Hand-over after the visit to a contract assay laboratory

They fill 96-well plates by hand with multichannel pipettes and want a benchtop workstation that does a whole plate at once: take 96 disposable tips, draw, dispense, and drop the used tips without anyone touching them. Other laboratories have asked for the same. Plan for 300 machines a year.

**Must work with**
- Labware on the standard microplate footprint, 127.76 x 85.48 mm, 8 x 12 wells at 9 mm pitch. Five pieces stay on the machine together: empty tip rack, full tip rack, reservoir and two plates. The full rack is the tallest, at 70 mm. Staff load each piece with one hand.
- Their 300 µL tips: 50 to 59 mm long, collar 7 mm across, bore 5.2 mm at the top and narrowing 0.07 mm per mm, seated 7 mm deep.
- Mains of 100 to 240 V with earth.

**Liquid**
- 5 to 300 µL per tip, settable in steps of 0.2 µL or finer.
- Every tip length must reach a reservoir's floor.
- The sample may touch disposables only.

**Bench**
- At rest at most 760 mm wide, 320 mm deep and 680 mm high, screen included.
- In use nothing may sweep more than 1,400 mm of bench width.
- At most 30 kg. They move equipment between benches by hand, so it needs proper hand holds.

**Use and surroundings**
- Wiped daily with 70% ethanol. Spills on the labware area happen and must not reach the electrics.
- If the power fails, nothing may drop onto the plates.
- Operated by touch on a large screen. Radio links are not allowed in their rooms.

**Design reasoning**

**What 96 tips at once demand**

A cone that stretches each tip collar by a few hundredths of a millimetre should need up to 18 N. That is an estimate to be tested on the customer's tips. Ninety-six take 18 x 96 = 1,728 N, so I lay the machine out for 1,900 N. Pulling tips off at about 15 N each would take 1,440 N if they all came at once. The frame follows from the first number and the ejector from the second. At 300 machines a year there are also 28,800 nozzles and as many pistons, so these two need quick, repeatable processes.

**Move the labware, not the head**

Five nests of 128.2 mm with 9 mm bars between them give a pitch of 137.2 mm and a deck of 690 mm. The head could travel over a fixed deck, which would sweep less bench. But a beam spanning 690 mm and bending only 0.1 mm under 1,900 N needs I = FL³/48Eδ = 1.9 million mm⁴. That is a solid aluminium bar 69 mm square, weighing 9 kg. So the deck slides and the head only rises and falls. The deck's rail runs in two carriages fixed 78 mm apart on a pedestal under the head, and the seating force goes straight down into the base. The deck travels 276 mm each way.

**Closing the force loop**

The head hangs 131 mm in front of the column's upright. The 12 mm upright alone would lean about 2.5 mm at the lower lift carriages while tips are loaded. Two side ribs, 109 mm deep, bring that to about 0.03 mm. The base is a 12 mm plate. Where it meets the column it carries 1,900 x 76.5 N mm over the 216 mm between its hand slots, which gives 28 MPa.

The lift uses a 10 x 2 ball screw: 1,900 x 2 / (2π x 0.9) = 0.67 N m, from a motor of 1.2 N m. A trapezoidal screw would hold the head by friction, but at 30% efficiency it needs 2.0 N m. With the ball screw the motor's detent has to hold: 40 N mm against about 20 N mm from the head's weight. The four lift carriages stand 66 mm apart in height, so each takes 1,900 x 98 / (66 x 2) = 1,410 N, against a rating of 4,610 N. Pedestal, column, bridge, arms and head are dowelled as well as bolted, so that the nozzles return to the same place after service.

**Ninety-six pistons at 9 mm pitch**

A 4 mm piston moves 12.57 µL per mm. With a 2 mm lead and 200 steps a turn, one full step is 0.126 µL, and 300 µL takes 23.9 mm. A 6 mm piston would need only 10.6 mm, but its step is 0.28 µL, which misses the target. A 3 mm piston needs 42 mm and makes the head taller.

Each piston slides through a fixed FKM O-ring at the top of an aluminium cylinder block. The rings sit in 6.6 mm glands, squeezed 13%, with 1.6 mm of metal left between the chamfered mouths of neighbouring glands. A seal plate closes them. The stroke is 26 mm to draw, 2 mm to blow out, 1.5 mm of gap and 10.5 mm to eject: 40 mm in all.

**Tips on, tips off**

The nozzle's cone has a narrow sealing band with 0.04 mm of interference, a waist, and a second band that only aligns the tip. Its nose is 3.85 mm across, so it finds a 5.2 mm collar up to 0.67 mm off centre.

A separate ejector motor would add weight to the head. Instead the retainer plate under the piston plate, nearly halfway down its stroke, meets four push rods that carry an ejector plate. The ejector's underside is stepped by 0.7 mm from column to column, outward from the middle to both sides. A tip lets go after 0.04 / 0.07 = 0.6 mm, so only 16 tips resist at a time. Ring drag of 200 N (an estimate), springs of 56 N and tips of 240 N make 496 N. The drive is laid out for 600 N and rated 900 N. After a pause the rings may take 520 N to break away, which would make 816 N, too near the rating for estimates. So the pistons must already be moving when the ejector meets the tips, and breakaway is to be measured.

**Nests and deck drive**

Three sprung balls in each bar push the labware against the opposite wall, which takes up its play along the deck. Front to back it keeps 0.3 mm either way, which the nozzles' narrow noses allow for. Pressing in a plate of nominal size takes about 20 N. The deck runs by rack and pinion. A 0.42 N m motor on a 9 mm pitch radius gives 47 N at standstill, and the level slide is laid out for 10 N.

**Keeping liquid from the electrics**

Supply, controller and mains inlet stand behind a column face with two narrow slots for the arms. The pedestal cover has a rubber kerb round its window, inside the deck's long edges, and the base has three drains. A fan in the rear cover blows on the motor drivers, and its air passes the supply and leaves low down. A 10 inch tablet stands in a cradle on the front. A USB-C plug in the cradle charges it and carries its data, so no radio is needed.

**Making 300 sets**

Base, foot bars, deck, frame and head plates are milled from aluminium 6061 and anodised; 300 a year doesn't repay casting tools. That asks for rounded inside corners and for drilled or reamed holes. Housing, roof, rear cover, column face and shroud are 1.5 mm sheet, laser cut, bent where they need it and powder coated, with holes kept off the bends. Nozzles are turned from stainless 303 with a broached hexagon. Pistons are cold headed from stainless 304 and ground, which suits a small head on a plain shank. The rack is milled and the pinion hobbed. The cradle is milled from ABS, since a mould would hardly pay. Motors, screws, rails, guide posts, seals, ball plungers, supply, fan, inlet and tablet are bought, and their makers' hole patterns are kept.

**Order of assembly**

The deck is built with its rail, rack and bars and goes onto the pedestal. The column is built separately, and its face passes over the arms. Both are dowelled and screwed to the base; foot bars, feet and the deck's locking screw follow. The head is assembled and leak-tested on the bench, slid between the arms and bolted; then its motor and shroud follow. Housing, wired rear cover and tablet come last. Each machine is calibrated by weighing water.

**Check against the brief**

*Size.* Met without the mains lead. At rest it is 690 mm wide, 283 mm deep from cradle to mains rocker, and 629 mm high to the tablet's top. The 37 mm left behind it are too few for a straight mains plug, so a lead with an angled one comes in the box. Sliding the tablet in takes another 160 mm of height. In use the deck sweeps 690 + 2 x 276 = 1,242 mm.

*Mass.* Specified at 25.4 kg, and estimated near 27.3 kg with tablet and labware. To be weighed; the limit is 30 kg, and brake, guard and stop button must keep to the 2.7 kg left. Two slots of 24 x 134 mm in the base are the hand holds. On its feet alone the base would stand only 18 mm above the bench. Two solid foot bars, 15 mm wide and 25 mm high, make that 43 mm and leave the front drain free. Whether fingers get a good grip is to be tested. Nothing else locks the deck without current, so it is secured before the machine is carried: a knurled screw in the apron, turned in by 7 mm, enters the centred deck's edge by 5 mm.

*Volume.* Met by geometry: 26 mm draws 327 µL, in steps of 0.126 µL. Accuracy at 5 µL is to be tested: the pistons' 0.03 mm of end play would lose up to 0.4 µL at a reversal, so the controller must add three steps there, and the lead nut's backlash on top once that is measured.

*Labware.* Five nests: met. A 70 mm rack passes 11 mm under raised 59 mm tips. One-handed loading is to be tested, since a footprint at the top of its tolerance will need clearly more than 20 N, and with the deck centred the three middle nests lie partly or wholly under the head.

*Reach.* Met by geometry. The lift's 92 mm brings a 50 mm tip to the nest's floor. But the shroud overhangs the next nest and stands only 11 mm above the tip collars. Beside a full 70 mm rack, tips shorter than about 57 mm would stop above the reservoir's floor. So the reservoir stands between the two plates: 50 mm tips then hold the shroud 50 + 11 = 61 mm up, clear of both. The deep-well plate stands beside the full rack instead, and there 50 mm tips stop 70 - 11 - 50 = 9 mm above the nest's floor.

*Sample contact.* Met for liquid in the 58 mm tip as drawn: it holds about 420 µL below the nozzle, and a full draw is 327 µL. Only air lies between piston and liquid. The room in 50 mm tips is to be worked out, and aerosol on the nozzles to be tested.

*Ethanol and spills.* To be tested. With the outermost right nest under the head, the deck's end hangs only 1.4 mm outside the kerb. It needs a drip edge there, which isn't in the model yet. Bleach would harm the anodising.

*Power failure.* Missed while the head moves. At rest the detent has twice the estimated torque; to be tested. A moving head can run on past it, so the lift motor needs a spring-applied brake with a hand release. To be worked out are a brake that fits the 76 mm between motor and roof, its torque, and a release that a hand can reach from outside.

*Mains, touch and no radio.* Supply range and wired link: met. The inlet's earth is led to upright, base, rear cover and roof; the bond to all metal within reach is to be measured. The tablet's own radios are switched off before delivery, and its settings are locked so that they stay off. Gloved use of the screen is to be tested.

*Weak spots.* Hand safety is missed: there is no guard or stop button. In travel the lift motor runs at a tenth of its current and stops on stall, but 0.12 N m may still press with 0.12 x 2π x 0.9 / 0.002 = 340 N plus the head's weight, so hand safety must be proved. It takes a stop button and an interlocked guard over the deck's whole sweep, with ends that fold in to 760 mm at rest: an opening for a 70 mm rack would let a hand in too. To be worked out are the guard's folding and mass, and the circuit by which guard and button stop the motors while the brake holds the head. With feet under the base's corners, 126 mm off the middle, about 40 N on the end of the run-out deck would tip the machine. The foot bars set them 325 mm off, which raises this to about 250 N, so that labware can be loaded clear of the head. Two feet then carry 260 N each, 177 mm outside the base, which gives 260 x 177 / 1,562 = 29 MPa in a bar, and at most 260 x 177 / 604 = 76 MPa at its counterbores; 6061-T6 yields at 240 MPa. Under full seating force the base flexes about 0.1 degree, when the cones are already in their collars.

The model that follows doesn't have brake, guard, stop button and the drip edge at the deck's end yet. They must be built, and tested together with the deck's locking screw and the foot bars, before any machine is released.

design.py (build123d, millimetres) builds the pieces and their assembly, and ends with product, the parts list, where each made piece names the folder of its shop programs. Its other words: bodies: what moves as one, the first standing still; joins: how the copies of a body hold; joints: a tree, each at 0 in the pose drawn; after: joints that move first; holds_by: the pair that keeps a setting, or hand, or load; stops: copies that meet at the end of a range; couples: gears, screws, belts and cables; followers: pushed along until they touch; springs: their two ends; cables: drawn only; order: each copy with the way it comes from, and how far; show: about six seconds of the product at work; comes_out: pulls right out; pushed: stays until it is moved on; yearly: how many are made in a year; spec: the ratings, loads, sizes and flows of such a product; fills: oil, gas, sand, potting or vacuum in a vessel, not drawn. Part 1 of 3:

FILE: design.py
"""96-channel benchtop pipetting workstation. x = 0, y = 0 is the middle of the nozzle field."""
from math import acos, asin, cos, degrees, pi, radians, sin, sqrt, tan

from build123d import *


def grid(us, vs):
    return [(u, v) for u in us for v in vs]


def pair(a, middle=0):
    return middle - a, middle + a


def row(count, pitch, middle=0):
    return [middle + (k - (count - 1) / 2) * pitch for k in range(count)]


def ring(radius, count, start=0):
    return [(radius * cos(a), radius * sin(a)) for a in (radians(start + 360 * k / count) for k in range(count))]


def shifted(points, du, dv):
    return [(u + du, v + dv) for u, v in points]


# Standard faces and parts
WELLS = [(x, y) for y in row(8, -9) for x in row(12, 9)]  # ANSI/SLAS 4, 96 wells from A1 to H12
WARE_L, WARE_W, WARE_R, WARE_FLANGE = 127.76, 85.48, 3.18, 6.1  # ANSI/SLAS 1 footprint
NEST_L, NEST_W = 128.2, 86.1  # SBS nest with a spring
TIP_L, COLLAR_D, COLLAR_H, TIP_BORE, TIP_SEAT = 58, 7, 9, 5.2, 7  # tip 200
CONE_D, CONE_L, TAPER = 4.75, 10, 0.07  # tip cone 200
PITCH = {3: 0.5, 4: 0.7, 5: 0.8, 6: 1}
CLEAR = {3: 3.4, 4: 4.5, 5: 5.5, 6: 6.6}
HEAD_ROOM = {3: 6, 4: 8, 5: 10}
SUNK_HEAD = 2.24  # ISO 10642, in diameters
PRESS, PIN_FIT = 0.03, 0.02  # a dowel's hole is PIN_FIT under its size where it is pressed, and as much over where it slips
SHEET = 1.5
MOTOR_W, MOTOR_L, PILOT_D, MOTOR_HOLES = 42.3, 40, 22, grid(pair(15.5), pair(15.5))  # NEMA 17
DRIVE_W, DRIVE_FLANGE, DRIVE_PILOT, DRIVE_HOLES = 56.4, 5, 38.1, grid(pair(23.57), pair(23.57))  # NEMA 23
LEAD_SCREW_D, LEAD, NUT_FLANGE, NUT_BORE, NUT_ROOM, NUT_HOLES = 8, 2, 3.5, 10.4, 24, ring(8, 4, 45)  # Tr8 x 2
BALL_SCREW_D, BALL_NUT_D, BALL_NUT_L, BALL_FLANGE_D, BALL_FLANGE_T, BALL_FLATS = 10, 18, 28, 35, 5, 22  # ball screw 10 x 2
BALL_NUT_HOLES = ring(13.5, 2, 30) + ring(13.5, 2, 150)
RAIL_W, RAIL_H, GUIDE_H, CARRIAGE_L, CARRIAGE_W, RAIL_PITCH, RAIL_GRIP = 15, 10, 16, 42.1, 32, 40, 5.5  # miniature rail 15
CARRIAGE_HOLES = grid(pair(10), pair(12.5))
SENSOR_D, SENSOR_L = 8, 45  # M8 x 1
PIN_D, PIN_L, STOP_D, STOP_L = 6, 32, 8, 40
DOWEL_D, DOWEL_L, DOWEL_IN = 6, 16, 9  # at each bolted joint between nests and nozzles
DATUM_D, DATUM_L, DATUM_IN = 3, 8, 5  # rails and carriages are screwed down with their reference sides against these pins
RAIL_DATUM, CARRIAGE_DATUM = (RAIL_W + DATUM_D) / 2, (CARRIAGE_W + DATUM_D) / 2
CLIP_D, CLIP_W, CLIP_T, CLIP_GRIP, CLIP_REACH, WASHER_T = 7, 10, 1.2, 2.6, 11.5, 0.8  # P-clip

# Base
FOOT_D, FOOT_H, FOOT_SEAT = 30, 18, 4.2
BASE_L, BASE_W, BASE_T, BASE_R, BASE_Y = 296, 260, 12, 20, 60
FOOT_BAR_L, FOOT_BAR_W, FOOT_BAR_H, FOOT_BAR_SINK = 680, 15, 25, 16  # they make room for fingers under the hand slots
FOOT_X, FOOT_BAR_X, FOOT_BARS = 325, 105, pair(114, BASE_Y)  # the feet stand wide for the run-out deck, and the front drain stays free
BASE_Z = FOOT_H + FOOT_BAR_H
BASE_TOP = BASE_Z + BASE_T
FEET, FOOT_BAR_SCREWS = grid(pair(FOOT_X), FOOT_BARS), grid(pair(FOOT_BAR_X), FOOT_BARS)
GRIP_X, GRIP_W, GRIP_L, GRIP_R = 120, 24, 134, 6.5
M5_SINK = 5.5
DRAIN_D, DRAINS = 8, grid([0], (-40, 60, 100))  # for what seeps through the seams of the pedestal cover

# Deck
BAR_W, BAR_L, BAR_H, BAR_R, LEAD_IN = 9, 82, 9, 3, 0.8
BAR_SEAT, SEAT_W, SEAT_L = 1.5, BAR_W + 0.03, BAR_L + 0.4  # each bar is located in a pocket
NEST_PITCH = NEST_L + BAR_W
NESTS = row(5, NEST_PITCH)
BARS = [x - NEST_PITCH / 2 for x in NESTS]
DECK_L, DECK_W, DECK_T, DECK_Z = 690, 98, 20, 115
DECK_X = BARS[0] - BAR_W / 2 + DECK_L / 2
NEST_Z = DECK_Z + DECK_T
BAR_Z = NEST_Z - BAR_SEAT
LIP_L, LIP_H, LIP_X, END_LIP_L = 106, 4, 6, 50
PLUNGERS, PLUNGER_Z, BALL_D, BALL_OUT = row(3, 25), 2.2, 2.5, 0.8  # the balls bear on the lowest SBS flange, 2.41
BALL_WAY, BALL_LIP, BALL_Z = 6, 0.15, BALL_OUT - BALL_D / 2  # the plunger's bore, its rolled-in mouth, and the ball's centre against this
BALL_SPRING_D, BALL_SPRING_WIRE = 2.4, 0.4  # the plunger's spring is 5.25 long when free: 4 N with the ball out, 9 N with it flush
WARE_PLAY = NEST_L - WARE_L
BALL_IN = BALL_OUT - WARE_PLAY  # the ware presses each ball in so far
BALL_SPRING_L = BALL_WAY + BALL_Z - BALL_IN - sqrt(BALL_D ** 2 - (BALL_SPRING_D - 2 * BALL_SPRING_WIRE) ** 2) / 2
BAR_SCREWS, M3_SINK = pair(12.5), 3.3
CHANNEL_L, CHANNEL_R = 672, 8.5  # under the deck
CHANNEL_Z = DECK_Z + RAIL_H
DECK_RAIL_L, DECK_CARRIAGES, DECK_RAIL_SCREWS = 670, pair(39), grid(row(17, RAIL_PITCH), [0])
DECK_RAIL_PINS, PEDESTAL_PINS = grid(row(3, 300), [-RAIL_DATUM]), grid(DECK_CARRIAGES, [-CARRIAGE_DATUM])
DECK_TRAVEL = CHANNEL_L / 2 - DECK_CARRIAGES[1] - CARRIAGE_L / 2
MODULE, TEETH, BACKLASH, PINION_Y = 1, 18, 0.1, 20
PINION_H, HUB_D, HUB_H, SHAFT_D = 14, 15, 6.5, 5
RACK_L, RACK_W, RACK_T, RACK_GAPS = 584, 12, 8, 185
RACK_Y = PINION_Y + MODULE * TEETH / 2
RACK_SCREWS = grid(row(6, 110), [RACK_Y + 5.5])
CHANNEL_W = 2 * (RACK_Y - MODULE + RACK_W)  # its wall is the datum for the rack's back
DECK_SENSOR_Y, HOME_X, HOME_H = -28, 262, 5  # the sensor's flag is a step in the channel, from HOME_X to the end of the travel
HOME_Y = DECK_SENSOR_Y + SENSOR_D / 2
# The channel's full depth, beside and before the flag: middle, length, width
CHANNEL_WAYS = [((0, (CHANNEL_W / 2 + HOME_Y) / 2), CHANNEL_L, CHANNEL_W / 2 - HOME_Y), (((HOME_X - CHANNEL_L / 2) / 2, 0), HOME_X + CHANNEL_L / 2, CHANNEL_W)]

# Pedestal
BODY_W = 196
PEDESTAL_L, PEDESTAL_W, PEDESTAL_T, LEG_T = 140, 88, 10, 12
PEDESTAL_TOP = CHANNEL_Z - GUIDE_H
PEDESTAL_H = PEDESTAL_TOP - BASE_TOP
LEGS = pair((PEDESTAL_L - LEG_T) / 2)
LEG_SCREWS, LEG_DOWELS = grid(LEGS, pair(30)), grid(LEGS, [0])
DECK_CARRIAGE_SCREWS = [p for x in DECK_CARRIAGES for p in shifted(CARRIAGE_HOLES, x, 0)]
DECK_MOTOR_SCREWS = shifted(MOTOR_HOLES, 0, PINION_Y)
COVER_SCREWS, COVER_WINDOW, COVER_WINDOW_R = grid(pair(40), pair(41)), (124, 66), 3
KERB_W, KERB_H = 4.5, 3  # round the window, inside the deck's drip edges: spills run off the cover's sides
APRON_T, APRON_H, APRON_Y, APRON_SLOPE, APRON_R = 18, 82, -60, 7, 5
APRON_SCREWS = grid(pair(70), [APRON_Y])
LOCK, LOCK_D, LOCK_L, LOCK_HEAD_D, LOCK_HEAD_H, LOCK_WAY = [(80, 120)], 5, 25, 20, 4, 7  # turned in by LOCK_WAY, it holds the centred deck
SEAM = 0.3

# Housing
FRONT_Y, COLUMN_Y, REAR_Y, ROOF_Z, HOUSING_R = -68, 75, 187, 545, 14
BROW_Z, THROAT_Z, THROAT_R = 321, 295, 22
INNER_W = BODY_W - 2 * SHEET
FRAME_Y, FRAME_W = (COLUMN_Y + REAR_Y) / 2, REAR_Y - COLUMN_Y - 2 * SHEET
VENT_D, VENT_Y, VENT_Z = 3, 128, 465
VENT = [(0, 0), *ring(11, 6), *ring(22, 12), *ring(33, 16)]
SIDE_SCREWS = grid(pair(26.5, FRAME_Y), [68])
ARM_X, SLOT_W, SLOT_Z = 75, 10, (203, 404)
GROMMET_D, GROMMET_Z = 14, 83
ROOF_FLANGE, ROOF_SCREWS = 22, grid(pair(60), [ROOF_Z - 14])
FAN_W, FAN_T, FAN_FLANGE, FAN_Z, FAN_HOLES = 60, 25, 4, 340, grid(pair(25), pair(25))
FAN_VENT, FAN_VENT_D = [(0, 0), *ring(8.5, 6), *ring(17, 12), *ring(25.5, 18)], 6
AIR_OUTLET = grid(row(11, 9, 33), row(5, 9, 87))  # the fan blows on the drivers; its air passes the supply and leaves here
INLET_X, INLET_Z, INLET_CUT = -45, 89, (27.5, 47.5)  # IEC 60320 C14 with switch; the rim is masked from the coat for its snaps

# The inlet's two-pole switch, measured from the rocker's pivot
PIVOT, PIVOT_D, PIVOT_L, TILT, POLES = Pos(0, 14, 2), 1.2, 15, 9, grid([0], pair(3.5))
STEM_W, STEM_L, STEM_WAY, NOSE_D, NOSE_L, NOSE_TRAVEL = 4.2, 8, 9, 2.5, 7, 0.5
SWITCH_DEPTH, FULCRUM, CONTACT_X, CONTACT_W = 13, 11, 6, 2
BLADE_L, BLADE_W, BLADE_T, EAR_W, EAR_H = 15, 4, 0.5, 1.5, 4.5
HORN_W, HORN_H, HORNS = 0.8, 3, grid([0], pair(BLADE_W / 2))  # at the fulcrum's ends, in notches of the blade
EAR_X = STEM_W / 2 * cos(radians(2 * TILT)) + STEM_L * sin(radians(2 * TILT)) - FULCRUM * sin(radians(TILT))
NOSE_REACH = (FULCRUM * cos(radians(TILT)) - BLADE_T - NOSE_D / 2) / cos(radians(2 * TILT)) + NOSE_D / 2
ROCKER_SPRING_D, ROCKER_SPRING_WIRE, ROCKER_SPRING_FREE = 2.4, 0.3, 7
ROCKER_SPRING_L = STEM_WAY - STEM_L + NOSE_REACH - NOSE_L

# Cradle and tablet
CRADLE_W, CRADLE_Z = BODY_W - 2 * HOUSING_R, 328
CRADLE_H = ROOF_Z - CRADLE_Z
CHIN, CHIN_H, CHIN_LAND, CHIN_R, LEAN = 40, 24, 1, 25, 1.3
KNEE = CHIN_LAND + CHIN_H * tan(radians(CHIN))
CRADLE_FACE = Plane((0, -KNEE, CHIN_H), (1, 0, 0), (0, -cos(radians(LEAN)), sin(radians(LEAN))))
CHIN_FACE = Plane((0, -KNEE, CHIN_H), (1, 0, 0), (0, -cos(radians(CHIN)), -sin(radians(CHIN))))
TABLET_W, TABLET_H, TABLET_T, TABLET_R, GLASS_T, GLASS_RIM, BEZEL = 155, 238, 7.6, 8, 1, 0.5, 15
TRACK_W, TRACK_T, TRACK_R, TRACK_V, TRACK_LIP, LIP_T, WINDOW_R = 155.4, 8, 8, 39.5, 5.5, 3, 3.5
LIGHT_L, LIGHT_W, LIGHT_T, LIGHT_V = 70, 6.5, 2, -17.5
LIGHT_Z, LIGHT_SLOT = CRADLE_Z + 11.3, (62, 3)
LIGHT_SLOT_Z, LIGHT_SLOT_DEPTH = LIGHT_Z - CRADLE_Z + 1, 9.5
CRADLE_SCREWS, LIGHT_POSTS = grid(pair(60), [480]), grid(pair(42), [LIGHT_Z + 7])
INSERT_D, INSERT_DEPTH = 4, 5.5
USB_W, USB_T, USB_L = 8.25, 2.4, 6.65  # USB-C, in the floor of the track
PLUG_W, PLUG_L, PLUG_T, PLUG_R, PLUG_WAY, DOCK_Z = 12, 14, 6.4, 3, 24, 385
DOCK_W, DOCK_R = PLUG_W + 0.2, PLUG_R + 0.1
DOCK = CRADLE_FACE.location * Pos(0, TRACK_V, TABLET_T / 2 - LIP_T - TRACK_T)
DOCK_FLOOR = DOCK * Pos(0, PLUG_WAY / 2 - PLUG_L - 0.2, PLUG_T / 2)
GROMMET_ROOM, GROMMET_SINK = GROMMET_D + 5, 2.5

# Frame and lift
FRAME_TOP, RIB_T, UPRIGHT_T, SHELF_T = 401, 10, 12, 10
FRAME_H, UPRIGHT_W, RIB_X = FRAME_TOP - BASE_TOP, INNER_W - 2 * RIB_T, (INNER_W - RIB_T) / 2
UPRIGHT_FRONT, UPRIGHT_BACK = pair(UPRIGHT_T / 2, FRAME_Y)
RIB_FEET, UPRIGHT_FEET = grid(pair(RIB_X), pair(35, FRAME_Y)), grid(pair(35), [FRAME_Y])
RIB_SCREWS, PANEL_SCREWS = grid([FRAME_Y], [95, 225, 355]), grid(pair(RIB_X), [87, 355])
RIB_DOWELS, UPRIGHT_DOWELS = grid([FRAME_Y], [125, 325]), grid(pair(70), [FRAME_Y])
RIB_LAND, RIB_RELIEF = 26, 0.5  # the housing is screwed to the ribs' feet, and clears the rest
SHELF_SCREWS = RIB_FEET + UPRIGHT_FEET
SHELF_TOP, SHELF_EDGE_SCREWS = FRAME_TOP + SHELF_T, grid(pair(55), [FRAME_TOP + SHELF_T / 2])
TONGUE_W, TONGUE_R = 62, 6.5
NOTCH_X, NOTCH_W, NOTCH_DEPTH = 50, 24, 10  # the shelf shuts the electrics off from the head; cables pass at its back edge
LIFT, BRIDGE_T, BRIDGE_H, ARM_T = 92, 22, 110, 8  # the shortest tip 200, of 50, reaches the nest's floor at 90
BRIDGE_W, BRIDGE_Y, BRIDGE_Z = 2 * ARM_X - ARM_T, UPRIGHT_FRONT - GUIDE_H - BRIDGE_T / 2, FRAME_TOP - BRIDGE_H
LIFT_RAILS, LIFT_RAIL_L, LIFT_RAIL_Z = pair(42), 220, 290
LIFT_RAIL_SCREWS = grid(LIFT_RAILS, row(6, RAIL_PITCH, LIFT_RAIL_Z))
LIFT_Z = 345
LIFT_CARRIAGES = grid(LIFT_RAILS, pair(33, LIFT_Z))
BRIDGE_SCREWS, BRIDGE_GRIP = [(x + v, z + u) for x, z in LIFT_CARRIAGES for u, v in CARRIAGE_HOLES], 8.5
LIFT_RAIL_PINS, BRIDGE_PINS = grid([LIFT_RAILS[1] - RAIL_DATUM], pair(80, LIFT_RAIL_Z)), grid([LIFT_RAILS[1] - CARRIAGE_DATUM], pair(33, LIFT_Z))
ARM_SCREWS, ARM_DOWELS = grid([BRIDGE_Y], pair(33, LIFT_Z) + pair(14, LIFT_Z)), grid([BRIDGE_Y], pair(23.5, LIFT_Z))
GREASE_WAY_D, GREASE_WAY_Z = 12, 355  # through the ribs to the screw, with the head down
LIFT_STOPS = grid(pair(18), [BRIDGE_Z - LIFT - STOP_D / 2])
LIFT_SENSOR_X, LIFT_MOTOR_L, LIFT_SCREW_L = -46, 56, 140
SUPPLY_Z, SUPPLY_WASHER_T = 200, 0.5  # on the rear cover; its screws may enter 2 at most
SUPPLY_HOLES = grid(pair(38.5), pair(58.5))
SUPPLY_SCREWS, REAR_SCREWS = shifted(SUPPLY_HOLES, 0, SUPPLY_Z), PANEL_SCREWS + grid(pair(RIB_X), [SUPPLY_Z])
EARTH_X, LUG_T, TOOTHED_T, CABLE_WAY_D = -70, 0.8, 0.5, 20
FRAME_EARTHS, BASE_EARTH, COVER_EARTH, ROOF_EARTH = grid([EARTH_X], row(5, 30, 175)), (EARTH_X, 172), (EARTH_X, 125), (-40, ROOF_Z - 14)
HEAD_CLIP, SHELF_CLIP, UPRIGHT_CLIPS, LIGHT_CABLE_X, DOCK_CABLE_X = (52, 20), (62, 120), grid([62], [145, 265]), -45, -72

# Head, at the top of its travel
SHROUD_W, SHROUD_Y, SHROUD_Z, SHROUD_H, SHROUD_R = 176, (-50, 72.5), 286, 134, 7
COLLAR_Z = 275
FLOOR_Z, FLOOR_WINDOW, FLOOR_SCREWS = SHROUD_Z + 2, (141, 86), grid(pair(ARM_X), (-36, 60))
ARM_Z, ARM_TAIL_Z, ARM_TOP_W = FLOOR_Z + SHEET, 397, 60
ARM_NECK = 65, SLOT_Z[0] + SLOT_W / 2 + LIFT  # y and z of the step that keeps the arm off its slot's end

# Inside the head
EJECTOR_L, EJECTOR_W, EJECTOR_T, EJECTOR_STEP, EJECTOR_BORE, EJECTOR_RECESS = 139, 84, 10, 0.7, 6, (111, 75, 3.5)
EJECTOR_STEPS, RECESS_R = row(5, 9, 27), 4.5  # a tip lets go within 0.6, so one group is off before the next is met
EJECTOR_RISE = len(EJECTOR_STEPS) * EJECTOR_STEP
BLOCK_W, BLOCK_H, BLOCK_Z, CHAMBER_D = 90, 53, SHROUD_Z + EJECTOR_T, 4.5
BLOCK_TOP = BLOCK_Z + BLOCK_H
BLOCK_SCREWS = grid(pair(14), pair(16, BLOCK_Z + BLOCK_H / 2))
BLOCK_DOWELS = grid(pair(38), [BLOCK_Z + 15])
SEAT_D, SEAT_H, CORD, SEAT_LEAD = 6.5, 2, 1.5, 0.4  # the nozzles' O-rings 4 x 1.5, squeezed 17%
GLAND_D, GLAND_H = 6.6, 1.6  # the pistons' are squeezed 13% and so 1.68 wide: the seal plate holds them without end play
PISTON_D, PISTON_L, PISTON_HEAD_D, PISTON_HEAD_H, PISTON_WAY, PISTON_FLOAT = 4, 56, 6, 2, 4.3, 0.03
NOZZLE_THREAD, NOZZLE_PITCH, NOZZLE_IN, NOZZLE_BORE, SHOULDER_D, SHOULDER_H = 5, 0.5, 7, 2.6, 8, 3
SOCKET_AF, SOCKET_H = 2.55, 3.5  # in the nozzle's mouth, for a 2.5 hexagon key
NOZZLE_OUT = BLOCK_Z - COLLAR_Z + TIP_SEAT
DRAW, BLOW_OUT = 26, 2  # 23.9 mm is 300 microlitres; the rest is for the air cushion and homing
EJECTOR_GAP, STRIP = 1.5, EJECTOR_RISE + TIP_SEAT  # after blow-out the ejector stands so far over the collars; then it pushes all tips right off
EJECT = SHROUD_Z - COLLAR_Z + STRIP
STROKE = DRAW + BLOW_OUT + EJECTOR_GAP + STRIP
PLATE_L, SEAL_PLATE_T, RETAINER_T, PISTON_PLATE_T, MOTOR_PLATE_T = 140, 5, 6, 10, 10
PLATE_SCREWS = grid(row(4, 36), pair(40))
RETAINER_Z = BLOCK_TOP + SEAL_PLATE_T + STROKE
PISTON_PLATE_Z = RETAINER_Z + RETAINER_T
TOWER_D, TOWER_H, TOWER_FLANGE_D, TOWER_FLANGE_T, TOWER_SCREWS = 30, 45, 50, 6, ring(20, 4)
TOWER_Z = PISTON_PLATE_Z + PISTON_PLATE_T
MOTOR_PLATE_Z = TOWER_Z + TOWER_H
HEAD_TOP = MOTOR_PLATE_Z + MOTOR_PLATE_T
MOTOR_PLATE_SCREWS = grid(pair(ARM_X), pair(20))
POSTS, POST_D, POST_PLAY, POST_L, POST_IN = grid(pair(61), [0]), 8, 0.03, 130, 18  # shafts f7
POST_Z, POST_SEAT = BLOCK_TOP - POST_IN, POST_D - POST_PLAY - PRESS
BUSH_D, BUSH_L, BUSH_FLANGE_D, BUSH_FLANGE_T = 12, 12, 16, 2
RODS, ROD_D, ROD_PLAY, ROD_END, ROD_THREAD = grid(pair(61), pair(28)), 6, 0.1, 4.8, 9.5
ROD_L = BLOCK_H + SEAL_PLATE_T + EJECT - ROD_END
SPRING_D, SPRING_WIRE, SPRING_FREE, SPRING_COILS, SPRING_ROOM, SPRING_SEAT = 8, 0.8, 55, 20, 9.5, 25
SPRING_Z = BLOCK_TOP - SPRING_SEAT
SPRING_L = BLOCK_Z + ROD_L - SPRING_Z
PISTON_SENSOR, PISTON_MOTOR_L, PISTON_SCREW_L = (45, -18), 76, 60

# Boards
BOARD_T, BOARD_HOLE, STANDOFF_H = 1.6, 3.2, 6
CONTROLLER_L, CONTROLLER_W, CONTROLLER_Z, CONTROLLER_HOLES = 140, 90, 340, grid(pair(64), pair(39))
CONTROLLER_POSTS = shifted(CONTROLLER_HOLES, 0, CONTROLLER_Z)
SOCKETS = {"supply": (-48, -37), "deck motor": (-34, 38), "lift motor": (-8, 38), "piston motor": (18, 38), "fan": (38, 38), "light": (50, 38),
           "deck sensor": (-14, -38), "lift sensor": (2, -38), "piston sensor": (18, -38), "tablet": (36, -38)}
LIGHT_BOARD_L, LIGHT_BOARD_W, LIGHT_BOARD_UP, LIGHT_PADS = 96, 22, 3.5, (0, 7)

# Labware
TIP_BOX_H, RESERVOIR_H, DEEP_PLATE_H, SHALLOW_PLATE_H = 61, 31, 44, 24
BOXED_COLLAR_Z, DROP = NEST_Z + TIP_BOX_H + COLLAR_H, STRIP + 1  # ejected tips fall the last of the way into their box
BOX_RIB_T, BOX_RIB_PITCH = 1.2, 18  # racks for machines are ribbed down to the floor, so that the top stays flat under 96 nozzles

UP = (Align.CENTER, Align.CENTER, Align.MIN)
DOWN = (Align.CENTER, Align.CENTER, Align.MAX)


def on(way, level, points):
    """Places on a face that looks along way, at that level; points hold the two other coordinates."""
    k = "XYZ".index(way[1])
    normal = [float(way[0] + "1") * (n == k) for n in range(3)]
    return [Plane((*p[:k], level, *p[k:]), z_dir=normal).location for p in points]


def on_sides(x, points):
    return on("-X", -x, points) + on("+X", x, points)


def drill(places, d, depth):
    with Locations(*places):
        Cylinder(d / 2, depth, align=DOWN, mode=Mode.SUBTRACT)


def tap(places, m, depth):
    drill(places, m, depth)
    drill(places, m - PITCH[m], depth + 3 * PITCH[m])


def counterbore(places, m, sink, depth):
    drill(places, CLEAR[m], depth)
    drill(places, HEAD_ROOM[m], sink)


def countersink(places, m, depth):
    with Locations(*places):
        CounterSinkHole(CLEAR[m] / 2, SUNK_HEAD * m / 2, depth, 90)


def pin_seat(places, d, depth):
    """A pin is pressed in so deep."""
    drill(places, d - PIN_FIT, depth + 1)


def dowel_way(places, depth=DOWEL_L - DOWEL_IN + 1):
    drill(places, DOWEL_D + PIN_FIT, depth)


def drill_point(places, d, depth):
    """Under a hole that is drilled and reamed in a jig."""
    with Locations(*above(places, -depth)):
        Cone(0, (d - 0.2) / 2, 0.3 * (d - 0.2), align=DOWN, mode=Mode.SUBTRACT)


def ring_seat(places, d, depth):
    with Locations(*places):
        CounterSinkHole(d / 2, d / 2 + SEAT_LEAD, depth, 90)


def motor_seat(thickness, room):
    """A screw motor stands on the plate; its nut rises into the bore."""
    drill(on("+Z", thickness, [(0, 0)]), DRIVE_PILOT + 0.1, 2)
    drill(on("+Z", thickness, [(0, 0)]), room, thickness)
    drill(on("+Z", thickness, DRIVE_HOLES), 5, thickness)


def turned(*profile):
    with BuildPart() as body:
        with BuildSketch(Plane.XZ):
            Polygon(*profile, align=None)
        revolve(axis=Axis.Z)
    return body.part


def wrap(width, front, back, radius):
    """The section of a sheet bent to a U that is open toward back."""
    with BuildSketch() as section:
        for inset, mode in ((0, Mode.ADD), (SHEET, Mode.SUBTRACT)):
            with BuildSketch(mode=mode) as outline:
                with Locations((0, (front + inset + back) / 2)):
                    Rectangle(width - 2 * inset, abs(back - front - inset))
                fillet(outline.vertices().group_by(Axis.Y)[0], radius - inset)
    return section.sketch


# Base and deck

def make_base():
    with BuildPart() as base:
        with BuildSketch():
            with Locations((0, BASE_Y)):
                RectangleRounded(BASE_L, BASE_W, BASE_R)
                with GridLocations(2 * GRIP_X, 1, 2, 1):
                    RectangleRounded(GRIP_W, GRIP_L, GRIP_R, mode=Mode.SUBTRACT)
        extrude(amount=BASE_T)
        counterbore(on("-Z", 0, LEG_SCREWS + APRON_SCREWS + RIB_FEET + UPRIGHT_FEET), 5, M5_SINK, BASE_T)
        tap(on("-Z", 0, FOOT_BAR_SCREWS), 5, 7.5)
        drill(on("-Z", 0, LEG_DOWELS + UPRIGHT_DOWELS), DOWEL_D - PIN_FIT, BASE_T)
        drill(on("-Z", 0, DRAINS), DRAIN_D, BASE_T)
        tap(on("+Z", BASE_T, [BASE_EARTH]), 4, 8.3)
    return base.part


def make_foot_bar():
    with BuildPart() as bar:
        with BuildSketch():
            RectangleRounded(FOOT_BAR_L, FOOT_BAR_W, 3)
        extrude(amount=FOOT_BAR_H)
        counterbore(on("-Z", 0, grid(pair(FOOT_BAR_X), [0])), 5, FOOT_BAR_SINK, FOOT_BAR_H)
        tap(on("-Z", 0, grid(pair(FOOT_X), [0])), 5, 7.5)
    return bar.part


def make_pedestal():
    under = PEDESTAL_H - PEDESTAL_T
    with BuildPart() as pedestal:
        Box(PEDESTAL_L, PEDESTAL_W, PEDESTAL_H, align=UP)
        Box(PEDESTAL_L - 2 * LEG_T, PEDESTAL_W, under, align=UP, mode=Mode.SUBTRACT)
        tap(on("-Z", 0, LEG_SCREWS), 5, 11)
        dowel_way(on("-Z", 0, LEG_DOWELS))
        pin_seat(on("+Z", PEDESTAL_H, PEDESTAL_PINS), DATUM_D, DATUM_IN)
        drill(on("+Z", PEDESTAL_H, DECK_CARRIAGE_SCREWS), CLEAR[3], PEDESTAL_T)
        drill(on("-Z", under, DECK_CARRIAGE_SCREWS), HEAD_ROOM[3], PEDESTAL_T - BRIDGE_GRIP)
        counterbore(on("+Z", PEDESTAL_H, DECK_MOTOR_SCREWS), 3, M3_SINK, PEDESTAL_T)
        drill(on("+Z", PEDESTAL_H, [(0, PINION_Y)]), PILOT_D + 0.1, PEDESTAL_T)
        drill(on("+Z", PEDESTAL_H, [(0, DECK_SENSOR_Y)]), SENSOR_D, PEDESTAL_T)
        tap(on("+Z", PEDESTAL_H, COVER_SCREWS), 3, 5.5)
    return pedestal.part


def make_pedestal_cover():
    front, back = APRON_Y + APRON_T / 2 + SEAM, COLUMN_Y - SEAM
    with BuildPart() as cover:
        with BuildSketch(Plane((0, front, 0), (1, 0, 0), (0, 1, 0))):
            add(wrap(BODY_W, -SHEET, PEDESTAL_H - SEAM, 2 * SHEET))
        extrude(amount=back - front)
        with BuildSketch():
            RectangleRounded(*COVER_WINDOW, COVER_WINDOW_R)
        extrude(amount=SHEET, mode=Mode.SUBTRACT)
        drill(on("+Z", SHEET, COVER_SCREWS), CLEAR[3], SHEET)
    return cover.part


def make_kerb():
    with BuildPart() as kerb:
        with BuildSketch():
            RectangleRounded(*[size + 2 * KERB_W for size in COVER_WINDOW], COVER_WINDOW_R + KERB_W)
            RectangleRounded(*COVER_WINDOW, COVER_WINDOW_R, mode=Mode.SUBTRACT)
        extrude(amount=KERB_H)
    return kerb.part


APRON_SECTION = [(-APRON_T / 2, 0), (APRON_T / 2, 0), (APRON_T / 2, APRON_H), (APRON_T / 2 - 2, APRON_H), (-APRON_T / 2, APRON_H - APRON_SLOPE)]


def make_apron():
    with BuildPart() as apron:
        with BuildSketch(Plane.YZ):
            Polygon(*APRON_SECTION, align=None)
        extrude(amount=BODY_W / 2, both=True)
        with BuildSketch() as plan:
            Rectangle(BODY_W, APRON_T)
            fillet(plan.vertices().group_by(Axis.Y)[0], APRON_R)
        extrude(amount=APRON_H, mode=Mode.INTERSECT)
        tap(on("-Z", 0, shifted(APRON_SCREWS, 0, -APRON_Y)), 5, 11)
        drill(on("-Y", -APRON_T / 2, shifted(LOCK, 0, -BASE_TOP)), LOCK_D, APRON_T)
    return apron.part


def make_deck():
    right, lip_w = DECK_X + DECK_L / 2, (DECK_W - NEST_W) / 2
    end = NESTS[-1] + NEST_L / 2
    with BuildPart() as deck:
        with BuildSketch():
            with Locations((DECK_X, 0)):
                RectangleRounded(DECK_L, DECK_W, 3)
        extrude(amount=DECK_T)
        with BuildSketch(Plane.XY.offset(DECK_T)):
            with Locations(*shifted(grid(NESTS, pair((NEST_W + lip_w) / 2)), LIP_X, 0)):
                Rectangle(LIP_L, lip_w)
            with Locations(((end + right) / 2, 0)):
                Rectangle(right - end, END_LIP_L)
        extrude(amount=LIP_H)
        crest = deck.edges().group_by(Axis.Z)[-1]
        chamfer([e for e in crest if abs(abs(e.center().Y) - NEST_W / 2) < 0.01 or abs(e.center().X - end) < 0.01], LEAD_IN)
        with BuildSketch():
            RectangleRounded(CHANNEL_L, CHANNEL_W, CHANNEL_R)
        extrude(amount=RAIL_H - HOME_H, mode=Mode.SUBTRACT)
        with BuildSketch():
            for middle, length, width in CHANNEL_WAYS:
                with Locations(middle):
                    RectangleRounded(length, width, CHANNEL_R)
        extrude(amount=RAIL_H, mode=Mode.SUBTRACT)
        with BuildSketch(Plane.XY.offset(DECK_T)):
            with Locations(*grid(BARS[1:], [0])):
                RectangleRounded(SEAT_W, SEAT_L, BAR_R)
            with Locations((BARS[0] - SEAT_W / 2, 0)):  # open at the deck's end
                RectangleRounded(2 * SEAT_W, SEAT_L, BAR_R)
        extrude(amount=-BAR_SEAT, mode=Mode.SUBTRACT)
        tap(on("-Z", RAIL_H, DECK_RAIL_SCREWS) + on("+Z", DECK_T - BAR_SEAT, grid(BARS, BAR_SCREWS)), 3, 5.5)
        tap(on("-Z", RAIL_H, RACK_SCREWS), 3, 6.8)
        pin_seat(on("-Z", RAIL_H, DECK_RAIL_PINS), DATUM_D, DATUM_IN)
        drill(on("-Y", -DECK_W / 2, shifted(LOCK, 0, -DECK_Z)), LOCK_D + 1, 6)
    return deck.part


def make_nest_bar():
    with BuildPart() as bar:
        with BuildSketch():
            RectangleRounded(BAR_W, BAR_L, BAR_R)
        extrude(amount=BAR_H)
        chamfer(bar.edges().group_by(Axis.Z)[-1], LEAD_IN)
        counterbore(on("+Z", BAR_H, grid([0], BAR_SCREWS)), 3, M3_SINK, BAR_H)
        drill(on("+X", BAR_W / 2, grid(PLUNGERS, [BAR_SEAT + PLUNGER_Z])), 4, BAR_W)
    return bar.part


def make_rack():
    """Module 1; y = 0 is the pitch line, and a gap lies at x = 0."""
    flank, half = tan(radians(20)) * MODULE, pi * MODULE / 4 + BACKLASH / 4
    with BuildPart() as rack:
        with BuildSketch():
            with Locations((0, RACK_W / 2 - MODULE)):
                Rectangle(RACK_L, RACK_W)
            with GridLocations(pi * MODULE, 1, RACK_GAPS, 1):
                Polygon((-half - flank, -MODULE), (half + flank, -MODULE), (half - 1.25 * flank, 1.25 * MODULE), (1.25 * flank - half, 1.25 * MODULE),
                        align=None, mode=Mode.SUBTRACT)
        extrude(amount=RACK_T)
        drill(on("-Z", 0, shifted(RACK_SCREWS, 0, -RACK_Y)), CLEAR[3], RACK_T)
    return rack.part


def make_pinion():
    pitch_r = MODULE * TEETH / 2
    base_r, root_r, tip_r = pitch_r * cos(radians(20)), pitch_r - 1.25 * MODULE, pitch_r + MODULE

    def flank(r, side):
        roll = acos(min(1, base_r / r))
        a = (pi * MODULE - BACKLASH) / 4 / pitch_r + tan(radians(20)) - radians(20) - tan(roll) + roll
        return r * cos(a), side * r * sin(a)

    with BuildPart() as pinion:
        with BuildSketch(Plane.XY.offset(HUB_H)):
            Circle(root_r)
            with BuildSketch(mode=Mode.PRIVATE) as tooth:
                with BuildLine():
                    for side in (-1, 1):
                        Polyline((0, 0), flank(base_r, side))
                        ThreePointArc(flank(base_r, side), flank(pitch_r + 0.2, side), flank(tip_r, side))
                    ThreePointArc(flank(tip_r, -1), (tip_r, 0), flank(tip_r, 1))
                make_face()
            with PolarLocations(0, TEETH):
                add(tooth.sketch)
        extrude(amount=PINION_H - HUB_H)
        Cylinder(HUB_D / 2, HUB_H, align=UP)
        Hole(SHAFT_D / 2)
        drill(on("-X", -HUB_D / 2, [(0, HUB_H / 2)]), 3, HUB_D / 2)
    return pinion.part


# Frame and lift

def make_rib():
    """Both ribs are alike; +x is the outer face."""
    with BuildPart() as rib:
        Box(RIB_T, FRAME_W, FRAME_H, align=UP)
        with Locations((RIB_T / 2, 0, RIB_LAND)):
            Box(2 * RIB_RELIEF, FRAME_W, FRAME_H, align=UP, mode=Mode.SUBTRACT)
        counterbore(on("+X", RIB_T / 2, shifted(RIB_SCREWS, -FRAME_Y, -BASE_TOP)), 5, M5_SINK, RIB_T)
        tap(on("+X", RIB_T / 2, shifted(SIDE_SCREWS, -FRAME_Y, -BASE_TOP)), 3, 5.5)
        dowel_way(on("+X", RIB_T / 2, shifted(RIB_DOWELS, -FRAME_Y, -BASE_TOP)), RIB_T)
        drill(on("+X", RIB_T / 2, grid(pair(FRAME_Y - BRIDGE_Y), [GREASE_WAY_Z - BASE_TOP])), GREASE_WAY_D, RIB_T)
        ends = [(0, y - FRAME_Y) for x, y in RIB_FEET if x > 0]
        tap(on("-Z", 0, ends) + on("+Z", FRAME_H, ends), 5, 11)
        edges = [(0, z - BASE_TOP) for x, z in REAR_SCREWS if x > 0]
        tap(on("-Y", -FRAME_W / 2, edges) + on("+Y", FRAME_W / 2, edges), 3, 7.5)
    return rib.part


def make_upright():
    def face(side, points):
        return on(side + "Y", float(side + "1") * UPRIGHT_T / 2, shifted(points, 0, -BASE_TOP))

    with BuildPart() as upright:
        Box(UPRIGHT_W, UPRIGHT_T, FRAME_H, align=UP)
        tap(face("-", LIFT_RAIL_SCREWS), 3, 5.5)
        pin_seat(face("-", LIFT_RAIL_PINS), DATUM_D, DATUM_IN)
        drill(face("-", LIFT_STOPS), STOP_D - PRESS, UPRIGHT_T)
        drill(face("-", [(0, GROMMET_Z)]), CABLE_WAY_D, UPRIGHT_T)
        tap(face("+", CONTROLLER_POSTS), 3, 7)
        tap(face("+", FRAME_EARTHS + UPRIGHT_CLIPS), 4, 8.3)
        ends = shifted(UPRIGHT_FEET, 0, -FRAME_Y)
        tap(on("-Z", 0, ends) + on("+Z", FRAME_H, ends), 5, 11)
        tap(on_sides(UPRIGHT_W / 2, shifted(RIB_SCREWS, -FRAME_Y, -BASE_TOP)), 5, 13)
        sides, foot = on_sides(UPRIGHT_W / 2, shifted(RIB_DOWELS, -FRAME_Y, -BASE_TOP)), on("-Z", 0, shifted(UPRIGHT_DOWELS, 0, -FRAME_Y))
        pin_seat(sides, DOWEL_D, DOWEL_IN)
        dowel_way(foot, DOWEL_IN + 1)
        drill_point(sides + foot, DOWEL_D, DOWEL_IN + 1)
    return upright.part


def make_shelf():
    front, back = COLUMN_Y + SHEET - BRIDGE_Y, REAR_Y - SHEET - SEAM - BRIDGE_Y
    with BuildPart() as shelf:
        with BuildSketch() as plan:
            with Locations((0, (front + back) / 2)):
                Rectangle(INNER_W - 2 * SEAM, back - front)
            Rectangle(TONGUE_W, TONGUE_W)
            fillet(plan.vertices().sort_by_distance((0, front, 0))[:2], TONGUE_R)
            with Locations(*grid(pair(NOTCH_X), [back])):
                RectangleRounded(NOTCH_W, 2 * NOTCH_DEPTH, TONGUE_R, mode=Mode.SUBTRACT)
        extrude(amount=SHELF_T)
        motor_seat(SHELF_T, DRIVE_PILOT + 0.1)
        drill(on("+Z", SHELF_T, shifted(SHELF_SCREWS, 0, -BRIDGE_Y)), CLEAR[5], SHELF_T)
        drill(on("+Z", SHELF_T, [(LIFT_SENSOR_X, 0)]), SENSOR_D, SHELF_T)
        drill(on("+Z", SHELF_T, shifted([SHELF_CLIP], 0, -BRIDGE_Y)), 4, SHELF_T)
        tap(on("-Y", front, shifted(SHELF_EDGE_SCREWS, 0, -FRAME_TOP)), 3, 7.5)
    return shelf.part


def make_bridge():
    with BuildPart() as bridge:
        Box(BRIDGE_W, BRIDGE_T, BRIDGE_H, align=UP)
        counterbore(on("-Y", -BRIDGE_T / 2, shifted(BRIDGE_SCREWS, 0, -BRIDGE_Z)), 3, BRIDGE_T - BRIDGE_GRIP, BRIDGE_T)
        pin_seat(on("+Y", BRIDGE_T / 2, shifted(BRIDGE_PINS, 0, -BRIDGE_Z)), DATUM_D, DATUM_IN)
        drill(on("+Z", BRIDGE_H, [(0, 0)]), BALL_SCREW_D + 1, BRIDGE_H)
        drill(on("+Z", BRIDGE_H, [(0, 0)]), BALL_NUT_D + 0.25, BALL_NUT_L - BALL_FLANGE_T + 1)  # the nut finds its place on the screw
        tap(on("+Z", BRIDGE_H, BALL_NUT_HOLES), 4, 8.5)
        pin_seat(on_sides(BRIDGE_W / 2, shifted(ARM_DOWELS, -BRIDGE_Y, -BRIDGE_Z)), DOWEL_D, DOWEL_IN)
        tap(on_sides(BRIDGE_W / 2, shifted(ARM_SCREWS, -BRIDGE_Y, -BRIDGE_Z)), 6, 11.5)
    return bridge.part


def make_arm():
    front, back, tail, top = -BLOCK_W / 2, BRIDGE_Y + BRIDGE_T / 2, ARM_TAIL_Z - ARM_Z, MOTOR_PLATE_Z - ARM_Z
    neck, rise = ARM_NECK[0], ARM_NECK[1] - ARM_Z
    with BuildPart() as arm:
        with BuildSketch(Plane.YZ) as side:
            Polygon((front, 0), (neck, 0), (neck, rise), (back, rise), (back, tail), (-front, tail), (ARM_TOP_W / 2, top), (-ARM_TOP_W / 2, top), (front, tail), align=None)
            fillet(side.vertices().sort_by_distance((-front, tail, 0))[0], 10)
            fillet(side.vertices().sort_by_distance((neck, rise, 0))[0], 7)
        extrude(amount=ARM_T / 2, both=True)
        drill(on("+X", ARM_T / 2, shifted(ARM_SCREWS, 0, -ARM_Z)), CLEAR[6], ARM_T)
        drill(on("+X", ARM_T / 2, shifted(BLOCK_SCREWS, 0, -ARM_Z)), CLEAR[5], ARM_T)
        dowel_way(on("+X", ARM_T / 2, shifted(ARM_DOWELS + BLOCK_DOWELS, 0, -ARM_Z)), ARM_T)
        tap(on("+Z", top, [(0, y) for x, y in MOTOR_PLATE_SCREWS if x > 0]), 4, 11.5)
        tap(on("-Z", 0, [(0, y) for x, y in FLOOR_SCREWS if x > 0]), 3, 7.5)
    return arm.part


# Head

def make_cylinder_block():
    with BuildPart() as block:
        Box(BRIDGE_W, BLOCK_W, BLOCK_H, align=UP)
        drill(on("+Z", BLOCK_H, WELLS), CHAMBER_D, BLOCK_H)
        ring_seat(on("+Z", BLOCK_H, WELLS), GLAND_D, GLAND_H)
        ring_seat(on("-Z", 0, WELLS), SEAT_D, SEAT_H)
        drill(on("-Z", 0, WELLS), NOZZLE_THREAD, NOZZLE_IN + 1)
        drill(on("+Z", BLOCK_H, RODS), ROD_D, BLOCK_H)
        drill(on("+Z", BLOCK_H, RODS), SPRING_ROOM, SPRING_SEAT)
        drill(on("+Z", BLOCK_H, POSTS), POST_SEAT, POST_IN + 1)
        tap(on("+Z", BLOCK_H, PLATE_SCREWS), 3, 8)
        tap(on_sides(BRIDGE_W / 2, shifted(BLOCK_SCREWS, 0, -BLOCK_Z)), 5, 9.5)
        pin_seat(on_sides(BRIDGE_W / 2, shifted(BLOCK_DOWELS, 0, -BLOCK_Z)), DOWEL_D, DOWEL_IN)
    return block.part


def make_seal_plate():
    with BuildPart() as plate:
        Box(PLATE_L, BLOCK_W, SEAL_PLATE_T, align=UP)
        drill(on("+Z", SEAL_PLATE_T, WELLS), PISTON_WAY, SEAL_PLATE_T)
        drill(on("+Z", SEAL_PLATE_T, RODS + POSTS), SPRING_ROOM, SEAL_PLATE_T)
        countersink(on("+Z", SEAL_PLATE_T, PLATE_SCREWS), 3, SEAL_PLATE_T)
    return plate.part


def make_retainer():
    with BuildPart() as plate:
        Box(PLATE_L, BLOCK_W, RETAINER_T, align=UP)
        drill(on("+Z", RETAINER_T, WELLS), PISTON_WAY, RETAINER_T)
        drill(on("+Z", RETAINER_T, WELLS), SEAT_D, PISTON_HEAD_H + PISTON_FLOAT)
        drill(on("+Z", RETAINER_T, POSTS), SPRING_ROOM, RETAINER_T)
        drill(on("+Z", RETAINER_T, PLATE_SCREWS), 3, RETAINER_T)
    return plate.part


def make_piston_plate():
    with BuildPart() as plate:
        Box(PLATE_L, BLOCK_W, PISTON_PLATE_T, align=UP)
        counterbore(on("+Z", PISTON_PLATE_T, PLATE_SCREWS), 3, M3_SINK, PISTON_PLATE_T)
        drill(on("+Z", PISTON_PLATE_T, POSTS), BUSH_D, PISTON_PLATE_T)
        drill(on("+Z", PISTON_PLATE_T, [PISTON_SENSOR]), PIN_D - PRESS, PISTON_PLATE_T)
        drill(on("+Z", PISTON_PLATE_T, TOWER_SCREWS), 4, PISTON_PLATE_T)
        drill(on("+Z", PISTON_PLATE_T, [(0, 0)]), NUT_BORE, 6)  # room for the screw's end
    return plate.part


def make_nut_tower():
    with BuildPart() as tower:
        Cylinder(TOWER_FLANGE_D / 2, TOWER_FLANGE_T, align=UP)
        Cylinder(TOWER_D / 2, TOWER_H, align=UP)
        Hole(NUT_BORE / 2)
        drill(on("-Z", 0, TOWER_SCREWS), CLEAR[4], TOWER_FLANGE_T)
        tap(on("+Z", TOWER_H, NUT_HOLES), 3, 7.5)
    return tower.part


def make_motor_plate():
    with BuildPart() as plate:
        Box(2 * ARM_X + ARM_T + 2, ARM_TOP_W, MOTOR_PLATE_T, align=UP)
        motor_seat(MOTOR_PLATE_T, NUT_ROOM)
        drill(on("+Z", MOTOR_PLATE_T, MOTOR_PLATE_SCREWS), CLEAR[4], MOTOR_PLATE_T)
        drill(on("-Z", 0, POSTS), POST_D, POST_Z + POST_L + 1 - MOTOR_PLATE_Z)
        drill(on("+Z", MOTOR_PLATE_T, [HEAD_CLIP]), 4, MOTOR_PLATE_T)
        drill(on("+Z", MOTOR_PLATE_T, [PISTON_SENSOR]), SENSOR_D, MOTOR_PLATE_T)
    return plate.part


def make_ejector():
    with BuildPart() as plate:
        Box(EJECTOR_L, EJECTOR_W, EJECTOR_T, align=UP)
        with BuildSketch(Plane.XY.offset(EJECTOR_T)):
            RectangleRounded(*EJECTOR_RECESS[:2], RECESS_R)
        extrude(amount=-EJECTOR_RECESS[2], mode=Mode.SUBTRACT)
        for k, x in enumerate(EJECTOR_STEPS, 1):  # the steps strip 16 tips at a time
            with GridLocations(x + EJECTOR_L / 2, 1, 2, 1):
                Box(EJECTOR_L / 2 - x, EJECTOR_W, k * EJECTOR_STEP, align=UP, mode=Mode.SUBTRACT)
        drill(on("+Z", EJECTOR_T, WELLS), EJECTOR_BORE, EJECTOR_T)
        countersink(on("-Z", EJECTOR_RISE, RODS), 4, EJECTOR_T)
    return plate.part


def cone_r(up):
    return (CONE_D + TAPER * up) / 2


# (r, z) from the nose to the shoulder at z = 0: lead-in, sealing band, waist, aligning band, shank
NOZZLE_NOSE = [(cone_r(up) - waist, up - NOZZLE_OUT) for up, waist in ((0, 0.45), (0.7, 0), (1.2, 0), (1.8, 0.12), (4.6, 0.12), (5.2, 0.02), (CONE_L, 0.02))]
NOZZLE_NOSE += [(NOZZLE_NOSE[-1][0], -SHOULDER_H), (SHOULDER_D / 2, -SHOULDER_H), (SHOULDER_D / 2, 0)]


def make_nozzle():
    neck, crest = PISTON_D / 2, NOZZLE_THREAD / 2
    with BuildPart() as nozzle:
        add(turned((NOZZLE_BORE / 2, -NOZZLE_OUT), *NOZZLE_NOSE, (neck, 0), (neck, SEAT_H), (crest, SEAT_H), (crest, NOZZLE_IN - 0.4), (crest - 0.4, NOZZLE_IN),
                   (NOZZLE_BORE / 2, NOZZLE_IN)))
        with BuildSketch(Plane.XY.offset(-NOZZLE_OUT)):
            RegularPolygon(SOCKET_AF / 2, 6, major_radius=False)
        extrude(amount=SOCKET_H, mode=Mode.SUBTRACT)
    return nozzle.part


PISTON_SHANK = [(PISTON_D / 2 - 0.4, 0), (PISTON_D / 2, 1.1), (PISTON_D / 2, PISTON_L - PISTON_HEAD_H)]  # led into its O-ring at 20 degrees


def make_piston():
    return turned((0, 0), *PISTON_SHANK, (PISTON_HEAD_D / 2, PISTON_L - PISTON_HEAD_H), (PISTON_HEAD_D / 2, PISTON_L), (0, PISTON_L))


def make_push_rod():
    with BuildPart() as rod:
        Cylinder((ROD_D - ROD_PLAY) / 2, ROD_L, align=UP)
        tap(on("-Z", 0, [(0, 0)]) + on("+Z", ROD_L, [(0, 0)]), 4, ROD_THREAD)
    return rod.part


def make_tube(outer, inner, length):
    return turned((inner / 2, 0), (outer / 2, 0), (outer / 2, length), (inner / 2, length))


def make_ejector_spring():
    return make_tube(SPRING_D, SPRING_D - 2 * SPRING_WIRE, SPRING_L)  # a coil, drawn as its envelope


def make_shroud():
    with BuildPart() as shroud:
        with BuildSketch():
            add(wrap(SHROUD_W, *SHROUD_Y, SHROUD_R))
        extrude(amount=SHROUD_H)
    return shroud.part


def make_shroud_floor():
    front, back = SHROUD_Y[0] + SHEET, SHROUD_Y[1]
    with BuildPart() as floor:
        with BuildSketch() as plan:
            with Locations((0, (front + back) / 2)):
                Rectangle(SHROUD_W - 2 * SHEET, back - front)
            fillet(plan.vertices().group_by(Axis.Y)[0], SHROUD_R - SHEET)
            RectangleRounded(*FLOOR_WINDOW, 1, mode=Mode.SUBTRACT)
        extrude(amount=SHEET)
        drill(on("-Z", 0, FLOOR_SCREWS), CLEAR[3], SHEET)
    return floor.part

# Housing: z = 0 is the top of the base

def make_housing():
    brow, throat, corner = BROW_Z - BASE_TOP, THROAT_Z - BASE_TOP, FRONT_Y + HOUSING_R
    with BuildPart() as housing:
        with BuildSketch():
            add(wrap(BODY_W, FRONT_Y, REAR_Y, HOUSING_R))
        extrude(amount=ROOF_Z - BASE_TOP)
        with BuildSketch(Plane.YZ) as bay:
            Polygon((FRONT_Y, 0), (COLUMN_Y, 0), (COLUMN_Y, throat), (corner, brow), (FRONT_Y, brow), align=None)
            fillet(bay.vertices().sort_by_distance((COLUMN_Y, throat, 0))[0], THROAT_R)
        extrude(amount=BODY_W, both=True, mode=Mode.SUBTRACT)
        drill(on_sides(BODY_W / 2, shifted(VENT, VENT_Y, VENT_Z - BASE_TOP)), VENT_D, SHEET)
        drill(on_sides(BODY_W / 2, shifted(SIDE_SCREWS, 0, -BASE_TOP)), CLEAR[3], SHEET)
        drill(on("-Y", FRONT_Y, shifted(CRADLE_SCREWS + LIGHT_POSTS, 0, -BASE_TOP)), CLEAR[3], SHEET)
        drill(on("-Y", FRONT_Y, [(0, DOCK_Z - BASE_TOP)]), GROMMET_D, SHEET)
        with BuildSketch(Plane.XZ.offset(-FRONT_Y)):
            with Locations((0, LIGHT_Z - BASE_TOP)):
                SlotOverall(LIGHT_SLOT[0], LIGHT_SLOT[1] + 2)
        extrude(amount=-SHEET, mode=Mode.SUBTRACT)
    return housing.part


def make_roof():
    """z = 0 is its top face."""
    front, back = FRONT_Y + SHEET, REAR_Y - SHEET
    with BuildPart() as roof:
        with BuildSketch(Plane.YZ) as section:
            Polygon((front, 0), (front, -SHEET), (back - SHEET, -SHEET), (back - SHEET, -ROOF_FLANGE), (back, -ROOF_FLANGE), (back, 0), align=None)
            fillet(section.vertices().sort_by_distance((back, 0, 0))[0], 2 * SHEET)
            fillet(section.vertices().sort_by_distance((back - SHEET, -SHEET, 0))[0], SHEET)
        extrude(amount=INNER_W / 2, both=True)
        fillet(roof.edges().filter_by(Axis.Z).group_by(Axis.Y)[0], HOUSING_R - SHEET)
        drill(on("+Y", back, shifted(ROOF_SCREWS, 0, -ROOF_Z)), 4.2, SHEET)  # for self-clinching nuts M3
        drill(on("+Y", back, shifted([ROOF_EARTH], 0, -ROOF_Z)), 4, SHEET)  # for a self-clinching stud M4
    return roof.part


def make_column_face():
    """z = 0 is the bench, as for the rear cover."""
    low, high = BASE_TOP + SEAM, SHELF_TOP - SEAM
    with BuildPart() as panel:
        with BuildSketch(Plane.XZ):
            with Locations((0, (low + high) / 2)):
                Rectangle(INNER_W - 2 * SEAM, high - low)
            with Locations(*grid(pair(ARM_X), [sum(SLOT_Z) / 2])):
                SlotOverall(SLOT_Z[1] - SLOT_Z[0], SLOT_W, 90, mode=Mode.SUBTRACT)
            with Locations((0, high)):
                RectangleRounded(TONGUE_W + 2 * TONGUE_R + 2, 2 * SHELF_T + 1, 0.5, mode=Mode.SUBTRACT)  # for the shelf's tongue
        extrude(amount=-SHEET)
        drill(on("-Y", 0, PANEL_SCREWS + SHELF_EDGE_SCREWS), CLEAR[3], SHEET)
        drill(on("-Y", 0, [(0, GROMMET_Z)]), GROMMET_D, SHEET)
    return panel.part


def make_rear_cover():
    low = BASE_TOP + SEAM
    with BuildPart() as panel:
        with BuildSketch(Plane.XZ):
            with Locations((0, (low + ROOF_Z) / 2)):
                Rectangle(INNER_W - 2 * SEAM, ROOF_Z - low)
            with Locations((INLET_X, INLET_Z)):
                RectangleRounded(*INLET_CUT, 2, mode=Mode.SUBTRACT)
        extrude(amount=SHEET)
        drill(on("+Y", 0, REAR_SCREWS + ROOF_SCREWS + SUPPLY_SCREWS), CLEAR[3], SHEET)
        drill(on("+Y", 0, [*shifted(FAN_HOLES, 0, FAN_Z), COVER_EARTH]), CLEAR[4], SHEET)
        drill(on("+Y", 0, shifted(FAN_VENT, 0, FAN_Z) + AIR_OUTLET), FAN_VENT_D, SHEET)
    return panel.part


def cradle_window():
    """The opening between the lips, on the cradle's face."""
    side, half, low, top = TRACK_W / 2, TRACK_W / 2 - TRACK_LIP, TRACK_V + TRACK_LIP, (CRADLE_H - CHIN_H) / cos(radians(LEAN))
    with BuildSketch() as window:
        Polygon((-half, low), (half, low), (half, top), (side, top), (side, top + 20), (-side, top + 20), (-side, top), (-half, top), align=None)
        fillet([v for v in window.vertices() if abs(v.X) < half + 1], WINDOW_R)
    return window.sketch
